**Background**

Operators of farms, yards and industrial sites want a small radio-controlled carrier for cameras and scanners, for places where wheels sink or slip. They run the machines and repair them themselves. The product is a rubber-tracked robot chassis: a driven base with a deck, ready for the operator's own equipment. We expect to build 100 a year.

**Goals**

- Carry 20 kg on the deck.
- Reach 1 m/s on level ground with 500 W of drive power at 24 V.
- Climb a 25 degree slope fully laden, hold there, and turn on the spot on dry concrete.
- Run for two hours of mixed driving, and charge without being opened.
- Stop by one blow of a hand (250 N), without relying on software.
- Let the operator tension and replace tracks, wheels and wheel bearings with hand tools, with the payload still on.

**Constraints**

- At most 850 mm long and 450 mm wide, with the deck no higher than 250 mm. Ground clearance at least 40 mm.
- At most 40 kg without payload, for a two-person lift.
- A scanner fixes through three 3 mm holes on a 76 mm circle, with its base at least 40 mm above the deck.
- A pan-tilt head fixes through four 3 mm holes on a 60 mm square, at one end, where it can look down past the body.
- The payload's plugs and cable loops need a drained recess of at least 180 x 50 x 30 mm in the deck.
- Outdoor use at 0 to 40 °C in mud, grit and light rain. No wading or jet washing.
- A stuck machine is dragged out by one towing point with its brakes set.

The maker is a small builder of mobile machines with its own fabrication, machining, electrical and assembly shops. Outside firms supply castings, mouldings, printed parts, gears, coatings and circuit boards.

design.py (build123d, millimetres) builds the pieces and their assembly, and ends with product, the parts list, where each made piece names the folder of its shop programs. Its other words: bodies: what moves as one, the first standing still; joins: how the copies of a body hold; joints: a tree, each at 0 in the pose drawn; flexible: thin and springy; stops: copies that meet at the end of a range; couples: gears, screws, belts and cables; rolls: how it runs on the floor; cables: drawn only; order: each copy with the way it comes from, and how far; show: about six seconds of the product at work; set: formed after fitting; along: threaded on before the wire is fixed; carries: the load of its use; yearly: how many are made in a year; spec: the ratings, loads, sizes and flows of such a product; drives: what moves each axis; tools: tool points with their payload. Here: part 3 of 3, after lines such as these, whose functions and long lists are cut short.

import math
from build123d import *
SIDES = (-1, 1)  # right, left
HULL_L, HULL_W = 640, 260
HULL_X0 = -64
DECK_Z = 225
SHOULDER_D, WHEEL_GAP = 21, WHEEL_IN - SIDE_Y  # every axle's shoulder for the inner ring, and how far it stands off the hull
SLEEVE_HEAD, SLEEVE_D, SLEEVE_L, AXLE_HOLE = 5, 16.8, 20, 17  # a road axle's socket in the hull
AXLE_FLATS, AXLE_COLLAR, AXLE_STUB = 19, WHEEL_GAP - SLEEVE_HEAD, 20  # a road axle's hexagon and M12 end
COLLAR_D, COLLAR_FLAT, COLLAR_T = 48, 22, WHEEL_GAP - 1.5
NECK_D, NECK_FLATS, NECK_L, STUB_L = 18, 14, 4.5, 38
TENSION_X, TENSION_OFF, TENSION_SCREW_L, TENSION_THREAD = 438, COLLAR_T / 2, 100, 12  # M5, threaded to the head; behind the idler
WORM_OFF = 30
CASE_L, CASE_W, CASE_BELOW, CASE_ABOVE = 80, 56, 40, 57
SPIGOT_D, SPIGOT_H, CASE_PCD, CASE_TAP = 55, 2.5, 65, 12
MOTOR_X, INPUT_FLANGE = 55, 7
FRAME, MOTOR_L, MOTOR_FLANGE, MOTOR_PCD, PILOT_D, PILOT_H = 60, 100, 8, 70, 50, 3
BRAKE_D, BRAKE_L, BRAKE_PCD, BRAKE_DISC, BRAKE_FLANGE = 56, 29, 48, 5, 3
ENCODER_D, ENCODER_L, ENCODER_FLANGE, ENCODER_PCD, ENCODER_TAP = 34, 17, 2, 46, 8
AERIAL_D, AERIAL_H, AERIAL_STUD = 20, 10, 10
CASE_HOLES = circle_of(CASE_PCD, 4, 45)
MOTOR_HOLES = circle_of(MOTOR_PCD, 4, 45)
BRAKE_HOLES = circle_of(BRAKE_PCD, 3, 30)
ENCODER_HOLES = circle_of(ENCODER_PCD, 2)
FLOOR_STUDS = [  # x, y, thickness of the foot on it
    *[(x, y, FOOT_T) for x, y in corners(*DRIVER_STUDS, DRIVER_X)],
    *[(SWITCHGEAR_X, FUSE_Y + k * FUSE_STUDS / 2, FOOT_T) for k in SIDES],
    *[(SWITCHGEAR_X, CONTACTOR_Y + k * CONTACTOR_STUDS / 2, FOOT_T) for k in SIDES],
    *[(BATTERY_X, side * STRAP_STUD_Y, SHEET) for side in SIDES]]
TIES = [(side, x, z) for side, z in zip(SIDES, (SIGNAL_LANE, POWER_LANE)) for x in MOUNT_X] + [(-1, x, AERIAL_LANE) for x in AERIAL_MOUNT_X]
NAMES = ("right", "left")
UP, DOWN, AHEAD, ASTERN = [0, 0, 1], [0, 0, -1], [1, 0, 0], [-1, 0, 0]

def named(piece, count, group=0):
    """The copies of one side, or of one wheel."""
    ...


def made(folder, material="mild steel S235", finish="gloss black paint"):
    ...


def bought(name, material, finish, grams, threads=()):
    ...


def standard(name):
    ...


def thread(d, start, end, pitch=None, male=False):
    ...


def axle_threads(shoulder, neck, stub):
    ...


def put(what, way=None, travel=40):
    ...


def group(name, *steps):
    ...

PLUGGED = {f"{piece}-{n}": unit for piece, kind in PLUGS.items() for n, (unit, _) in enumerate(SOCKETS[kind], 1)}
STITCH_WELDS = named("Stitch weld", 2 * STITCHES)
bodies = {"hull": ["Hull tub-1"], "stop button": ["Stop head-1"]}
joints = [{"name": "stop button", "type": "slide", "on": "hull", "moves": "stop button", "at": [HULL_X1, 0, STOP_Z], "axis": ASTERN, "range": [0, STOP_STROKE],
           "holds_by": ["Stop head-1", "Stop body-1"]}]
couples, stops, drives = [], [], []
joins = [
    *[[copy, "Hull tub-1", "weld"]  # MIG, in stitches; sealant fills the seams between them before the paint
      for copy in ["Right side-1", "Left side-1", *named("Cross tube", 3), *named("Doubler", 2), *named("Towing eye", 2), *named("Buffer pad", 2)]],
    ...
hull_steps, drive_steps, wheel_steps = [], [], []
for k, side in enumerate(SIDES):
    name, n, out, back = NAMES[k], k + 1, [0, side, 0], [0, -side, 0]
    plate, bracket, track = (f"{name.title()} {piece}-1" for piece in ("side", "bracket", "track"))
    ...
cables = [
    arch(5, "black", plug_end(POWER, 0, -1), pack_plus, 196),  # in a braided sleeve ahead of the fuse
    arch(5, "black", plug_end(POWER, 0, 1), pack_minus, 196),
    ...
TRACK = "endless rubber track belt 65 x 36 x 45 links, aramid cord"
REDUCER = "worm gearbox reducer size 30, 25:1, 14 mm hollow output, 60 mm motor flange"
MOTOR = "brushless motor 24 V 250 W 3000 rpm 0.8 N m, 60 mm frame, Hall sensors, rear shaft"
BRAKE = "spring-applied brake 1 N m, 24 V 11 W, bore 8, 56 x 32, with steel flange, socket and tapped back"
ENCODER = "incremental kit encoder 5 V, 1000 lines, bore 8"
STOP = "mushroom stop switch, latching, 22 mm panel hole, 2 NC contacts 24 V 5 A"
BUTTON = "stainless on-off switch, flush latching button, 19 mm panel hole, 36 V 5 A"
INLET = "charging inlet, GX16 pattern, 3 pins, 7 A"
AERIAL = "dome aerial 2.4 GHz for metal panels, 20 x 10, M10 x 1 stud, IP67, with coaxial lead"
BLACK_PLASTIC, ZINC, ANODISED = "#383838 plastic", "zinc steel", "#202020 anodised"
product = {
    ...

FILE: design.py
    "pieces": {
        "Hull tub": made("hull_tub"),
        "Right side": made("right_side"),
        "Left side": made("left_side"),
        "Cross tube": made("cross_tube"),
        "Doubler": made("doubler"),
        "Tension lug": made("tension_lug"),
        "Towing eye": made("towing_eye"),
        "Buffer pad": made("buffer_pad"),
        "Deck": made("deck"),
        "Deck rib": made("deck_rib"),
        "Channel": made("channel"),
        "Slot well": made("slot_well"),
        "Drain pipe": made("drain_pipe"),
        "Tensioner cover": made("tensioner_cover", finish=ZINC),
        "Right bracket": made("right_bracket", "aluminium 5052-H32"),
        "Left bracket": made("left_bracket", "aluminium 5052-H32"),
        "Bearing housing": made("bearing_housing", "aluminium 6061-T6", ANODISED),
        "Drive shaft": made("drive_shaft", "steel C45", "blackened steel"),
        "Shaft washer": made("shaft_washer", finish=ZINC),
        "Hub": made("hub", "aluminium 7075-T6", ANODISED),
        "Sprocket": made("sprocket", "PA6", BLACK_PLASTIC),
        "Drive bush": made("drive_bush", "steel C45", ZINC),
        "Guide ring": made("guide_ring", "aluminium 5052-H32", "#383838 paint"),
        "Road wheel": made("road_wheel", "acetal (POM)", BLACK_PLASTIC),
        "Idler": made("idler", "acetal (POM)", BLACK_PLASTIC),
        "Road axle": {**made("road_axle", "steel C45", "blackened steel"), "threads": axle_threads(AXLE_COLLAR, 0, AXLE_STUB)},
        "Idler axle": {**made("idler_axle", "alloy steel 42CrMo4", "blackened steel"),
                       "threads": [*axle_threads(WHEEL_GAP, NECK_L, STUB_L), thread(5, (-COLLAR_FLAT, 0, TENSION_OFF), (TENSION_THREAD - COLLAR_FLAT, 0, TENSION_OFF))]},
        "Axle sleeve": {**made("axle_sleeve"), "threads": [thread(12, (0, 0, SLEEVE_HEAD), (0, 0, -SLEEVE_L))]},
        "Bearing spacer": made("bearing_spacer", "aluminium 6061-T6", "aluminium"),
        "Battery tray": made("battery_tray", "aluminium 5052-H32"),
        "Battery strap": made("battery_strap", "aluminium 5052-H32"),
        "Service shelf": made("service_shelf", "aluminium 5052-H32"),
        "Control board": made("control_board", "FR4", "green plastic"),
        "Right track": bought(TRACK, "rubber NR", "black rubber", 1450),
        "Left track": bought(TRACK, "rubber NR", "black rubber", 1450),
        "Reducer case": bought(REDUCER, "aluminium A380", "#2f5f9e paint", 850, [
            *[thread(6, (x, y, side * CASE_W / 2), (x, y, side * (CASE_W / 2 - CASE_TAP))) for side in SIDES for x, y in CASE_HOLES],
            *[thread(5, (MOTOR_X, WORM_OFF + y, z), (MOTOR_X - INPUT_FLANGE, WORM_OFF + y, z)) for y, z in MOTOR_HOLES]]),
        "Worm wheel": bought(REDUCER, "phosphor bronze", "bronze", 250),
        "Worm": bought(REDUCER, "case-hardening steel 16MnCr5", "bright steel", 100),
        "Motor stator": bought(MOTOR, "aluminium 6063-T6", "black paint", 950, [thread(3, (x, y, MOTOR_L), (x, y, MOTOR_L - 11)) for x, y in BRAKE_HOLES]),
        "Motor rotor": bought(MOTOR, "steel C45", "bright steel", 350),
        "Brake flange": bought(BRAKE, "steel C45", "nitrided grey steel", 53),
        "Brake body": bought(BRAKE, "mild steel S235", ZINC, 305, [thread(3, (x, y, BRAKE_L), (x, y, BRAKE_L - ENCODER_TAP)) for x, y in ENCODER_HOLES]),
        "Brake disc": bought(BRAKE, "steel hub, aluminium disc with linings", "black linings", 25),
        "Encoder body": bought(ENCODER, "PBT-GF30", "black plastic", 20),
        "Encoder disc": bought(ENCODER, "PC", "black plastic", 2),
        "Battery": bought("lithium-ion battery pack 7S5P 25.9 V 16 Ah, with 60 A protection board, thermistor and fused one-way charging port", "PVC", "black plastic", 1900),
        "Foam pad": bought("self-adhesive foam pad 130 x 40 x 12, squeezed to 8", "foam", "black foam", 4),
        "Side pad": bought("self-adhesive foam pad 50 x 40 x 6, squeezed to 4.5", "foam", "black foam", 1),
        "Tray liner": bought("self-adhesive foam strip 140 x 90 x 6, squeezed to 4.5", "foam", "black foam", 6),
        "Deck seal": bought("self-adhesive closed-cell foam strip 25 x 2, squeezed to 1", "foam", "black foam", 8),
        "Deck hole plug": bought("rubber plug for a 19 mm hole", "rubber EPDM", "black rubber", 2),
        "Pin hole plug": bought("rubber plug for a 3 mm hole", "rubber EPDM", "black rubber", 0.1),
        "End port plug": bought("rubber plug for a 23 mm hole", "rubber EPDM", "black rubber", 3),
        "Motor driver": bought("two-channel brushless motor driver 24 V, 2 x 25 A peak, Hall, encoder and enable inputs, RS-485", "aluminium 6063-T6", "aluminium", 520),
        "Fuse block": bought("covered fuse block 32 V with minus bus, 50 A MIDI fuse and two 3 A blade fuses", "PA6-GF30 V0", "black plastic", 70),
        "Contactor": bought("DC contactor 80 A, shrouded terminals, coil 24 V 6 W", "PA6-GF30 V0", "black plastic", 150),
        "Receiver": bought("radio receiver 2.4 GHz, 5 V, 6 channels, two aerial inputs, failsafe", "ABS", "black plastic", 18),
        "Aerial": bought(AERIAL, "ASA", "black plastic", 7, [thread(10, (0, 0, 0), (0, 0, -AERIAL_STUD), 1, True)]),
        "Aerial nut": bought(AERIAL, "brass C360", "nickel", 1.8, [thread(10, (0, 0, 0), (0, 0, 3), 1)]),
        "Stop body": bought(STOP, "PA6", "black plastic", 14, [thread(22, (0, 0, -13), (0, 0, -0.5), 1.5, True)]),
        "Stop head": bought(STOP, "PA6", "red plastic", 9),
        "Stop nut": bought(STOP, "PA6", "grey plastic", 4, [thread(22, (0, 0, 0), (0, 0, 6), 1.5)]),
        "Stop contacts": bought(STOP, "PA6", "grey plastic", 28),
        "Power button": bought(BUTTON, "stainless steel 304", "stainless steel", 25, [thread(19, (0, 0, 0), (0, 0, -16), 1, True)]),
        "Power button nut": bought(BUTTON, "brass C360", "nickel", 4, [thread(19, (0, 0, 0), (0, 0, 3), 1)]),
        "Charge socket": bought(INLET, "zinc", "nickel", 12, [thread(16, (0, 0, 0), (0, 0, 11.5), 1, True)]),
        "Charge socket nut": bought(INLET, "brass C360", "nickel", 1.4, [thread(16, (0, 0, 0), (0, 0, 2), 1)]),
        "Charge cap": bought("rubber dust cap for a GX16 socket", "rubber EPDM", "black rubber", 2),
        "Power plug": bought("keyed power plug XT60, 2 poles, 60 A", "PA6", "yellow plastic", 5),
        "Phase plug": bought("keyed motor plug MT60, 3 poles, 60 A", "PA6", "yellow plastic", 5),
        "Charge plug": bought("keyed power plug XT30, 2 poles, 30 A", "PA6", "yellow plastic", 1.5),
        "Coil plug": bought("keyed latching plug, 2 ways, 5 A", "PA6", "white plastic", 1),
        "Supply plug": bought("keyed latching plug, 3 ways, 5 A", "PA6", "white plastic", 1),
        "Link plug": bought("keyed latching plug, 4 ways, 3 A", "PA6", "white plastic", 1),
        "Signal plug": bought("keyed latching plug, 5 ways, 3 A", "PA6", "white plastic", 1),
        "Encoder plug": bought("keyed latching plug, 6 ways, 2 A", "PA6", "white plastic", 1),
        "Tie mount": bought("self-adhesive cable tie mount 20 x 20, with tie", "PA6", "black plastic", 1.5),
        "Wheel bearing outer": {"bought": "BEARING 6202", "finish": "bright steel"},
        "Wheel bearing inner": {"bought": "BEARING 6202", "finish": "bright steel"},
        "Main bearing outer": {"bought": "BEARING 6004", "finish": "bright steel"},
        "Main bearing inner": {"bought": "BEARING 6004", "finish": "bright steel"},
        "Circlip": {**bought("bore circlip DIN 472 42 x 1.75, groove 44.5 x 1.85", "spring steel", "blackened spring steel", 5.4), "flexible": True},
        "Shaft seal": bought("rotary shaft seal 30 x 47 x 7, type AS, nbr", "rubber", "black rubber", 15.8),
        "Disc spring": bought("disc spring 25 x 12.2 x 1.5, series A, 2.05 high when free, pressed to 2930 N", "spring steel 51CrV4", "phosphated, dark grey", 4.4),
        "Tray rivet": {**bought("aluminium blind rivet 4 x 8 with dome head and steel mandrel", "aluminium AlMg3.5", "aluminium", 0.7), "set": True},
        "Stitch weld": bought("MIG filler wire G3Si1, laid as a bead and coated with the deck", "mild steel S235", "gloss black paint", 0.9),
        "Reducer key": bought("parallel key DIN6885 A 5 x 5 x 50, steel C45", "steel C45", "bright steel", 9.6),
        "Key": bought("parallel key DIN6885 A 5 x 5 x 20, steel C45", "steel C45", "bright steel", 3.7),
        "Clamp washer": bought("large or penny washer ISO7093 M12, 37 x 3, zinc steel", "mild steel", ZINC, 22),
        "Axle washer": bought("hardened flat washer M8, 8.4 x 20 x 2, 300 HV, zinc steel", "steel C45", ZINC, 4),
        "Axle spring washer": bought("spring lock washer M8, DIN 127 B, 8.1 x 14.8 x 2", "spring steel", ZINC, 1.6),
        "Hub spring washer": bought("spring lock washer M8, DIN 7980, square section, 8.1 x 12.7 x 2", "spring steel", ZINC, 1),
        "Hub washer": standard("ISO7089 M8"),
        "End washer": standard("ISO7089 M6"),
        "Deck spacer": standard("ISO7089 M5"),
        "Hub screw": standard("ISO4762 M8x30"),
        "Housing screw": standard("ISO4762 M6x20"),
        "Bracket screw": standard("ISO4762 M6x12"),
        "Motor screw": standard("ISO4762 M5x16"),
        "Brake screw": standard("ISO4762 M3x40"),
        "Encoder screw": standard("ISO7045 M3x8"),
        "Shaft screw": standard("ISO7380 M6x16"),
        "Rim screw": standard("ISO7045 M5x45"),
        "Deck screw": standard("ISO7045 M5x8"),
        "Shelf screw": standard("ISO7045 M5x8"),
        "Board screw": standard("ISO7045 M3x6"),
        "Receiver screw": standard("ISO7045 M3x8"),
        "End bolt": standard("ISO4017 M6x12"),
        "Axle bolt": standard("ISO4017 M8x16"),
        "Tension screw": bought("fully threaded socket cap screw M5 x 100, 8.8, zinc steel", "bolt steel 23MnB4", ZINC, 14,
                                [thread(5, (0, 0, 0), (0, 0, -TENSION_SCREW_L), male=True)]),
        "Tension nut": standard("ISO4032 M5"),
        "Clamp nut": standard("ISO7040 M12"),
        "Rim nut": standard("ISO7040 M5"),
        "Floor nut": standard("ISO7040 M5"),
        "Floor stud": standard("STUD M5x12"),
        "Standoff": standard("STANDOFF M3x25"),
        "Ledge nut": standard("CLINCH M5"),
        "Shelf nut": standard("CLINCH M5"),
        "Bracket nut": standard("CLINCH M6"),
        "Receiver nut": standard("CLINCH M3")},
    "bodies": bodies,
    "joins": joins,
    "joints": joints,
    "couples": couples,
    "stops": stops,
    "drives": drives,
    "rolls": {"along": AHEAD, "wheels": [[f"{name} drive", f"Sprocket-{n}"] for n, name in enumerate(NAMES, 1)], "driven_by": "right drive"},
    "tools": [{"on": "Deck-1", "at": [HULL_X0 + HULL_L / 2, 0, DECK_Z], "payload_kg": 20}],
    "carries": [{"on": ["Deck-1"], "newtons": 200}],
    "cables": cables,
    # Screws with neither spring washer nor lock nut take medium thread locker, all but the tension screws.
    # Tightening, N m: road axles 35, hub screws 18, axle bolts 10, M6 6, M5 3, brake screws 1, other M3 0.3, rim screws 2.
    # The clamp nuts are run up to their washers and given one more turn, less a sixteenth; the slides' faces are bare and greased.
    # A track is tight when 20 N presses the middle of its top run down by 10 mm, which is 265 N in each run.
    "order": [
        group("hull", put("Hull tub-1"), put(named("Floor stud", len(FLOOR_STUDS)) + named("Standoff", 4), DOWN, 30), put(named("Cross tube", 3), UP, 200),
              put(named("Towing eye", 2) + named("Buffer pad", 2), AHEAD), *hull_steps),
        put("@hull"),
        *drive_steps,
        *wheel_steps,
        *[put(f"Tie mount-{n}", [[0, -side * 30, 0], [0, 0, 170]]) for n, (side, _, _) in enumerate(TIES, 1)],
        put("Battery tray-1", UP, 200), put(named("Tray rivet", 4), UP, 200), put("Tray liner-1", UP, 200),
        put(["Motor driver-1", "Fuse block-1", "Contactor-1", "Control board-1", "Battery-1"], UP, 200),
        group("strap", put("Battery strap-1"), put("Foam pad-1", DOWN, 130), put(named("Side pad", 2), DOWN, 100)), put("@strap", UP, 200),
        put(named("Floor nut", len(FLOOR_STUDS)) + named("Board screw", 4), UP, 200),
        put("Power button-1", AHEAD, 50), put("Power button nut-1", [[-45, 0, 0], [0, 0, 150]]),
        put("Charge socket-1", [[-20, 0, 0], [0, 0, 150]]), put("Charge socket nut-1", AHEAD), put("Charge cap-1", AHEAD),
        group("shelf", put("Service shelf-1"), put(named("Shelf nut", 4), ASTERN, 10), put(named("Receiver nut", 2), DOWN, 10),
              put("Receiver-1", UP), put(named("Receiver screw", 2), UP)),
        put("@shelf", UP, 150), put(named("Shelf screw", 4), AHEAD),
        put(["Stop body-1", "Stop head-1"], AHEAD), put("Stop nut-1", ASTERN), put("Stop contacts-1", ASTERN),
        put("End port plug-1", ASTERN), put("Aerial-1", ASTERN), put("Aerial nut-1", AHEAD, 20), put("Aerial-2", AHEAD), put("Aerial nut-2", [[-20, 0, 0], [0, 30, 0], [0, 0, 60]]),
        put("Power plug-2", [[20, 0, 0], [0, 0, 160]]), put([copy for copy in PLUGGED if copy != "Power plug-2"], UP, 160),
        group("well", put("Slot well-1"), put("Drain pipe-1", DOWN)),
        group("deck", put("Deck-1"), put("Channel-1", UP), put(STITCH_WELDS, UP, 60), put("@well", DOWN), put("Deck rib-1", DOWN), put("Deck seal-1", DOWN)),
        put(named("Deck spacer", 6), UP), put("@deck", UP, 200), put(named("Deck screw", 6), UP),
        put(["Deck hole plug-1", *named("Pin hole plug", 2)], UP)],
    "show": [
        {"move": {"right drive": 225, "left drive": 225}, "seconds": 2},
        {"move": {"right drive": -135, "left drive": -135}, "seconds": 2.5},
        {"move": {"right drive": 0, "left drive": 0}, "seconds": 1.5}],
    "spec": {"size": [753, 404, 273], "grams": 30000, "volts": 24, "watts": 500,
             "loads": [{"on": "Stop body-1", "newtons": 250, "way": ASTERN},  # a hand's blow
                       {"on": "Idler-1", "newtons": 1500, "way": ASTERN},  # both runs of the track at peak torque, and a bump
                       {"on": "Sprocket-1", "newtons": 1500, "way": AHEAD},
                       {"on": "Road wheel-2", "newtons": 1000, "way": UP},  # the laden chassis landing on one wheel
                       {"on": "Towing eye-1", "newtons": 400, "way": AHEAD}]}}  # too little yet: the laden chassis dragged with its brakes on takes up to 608
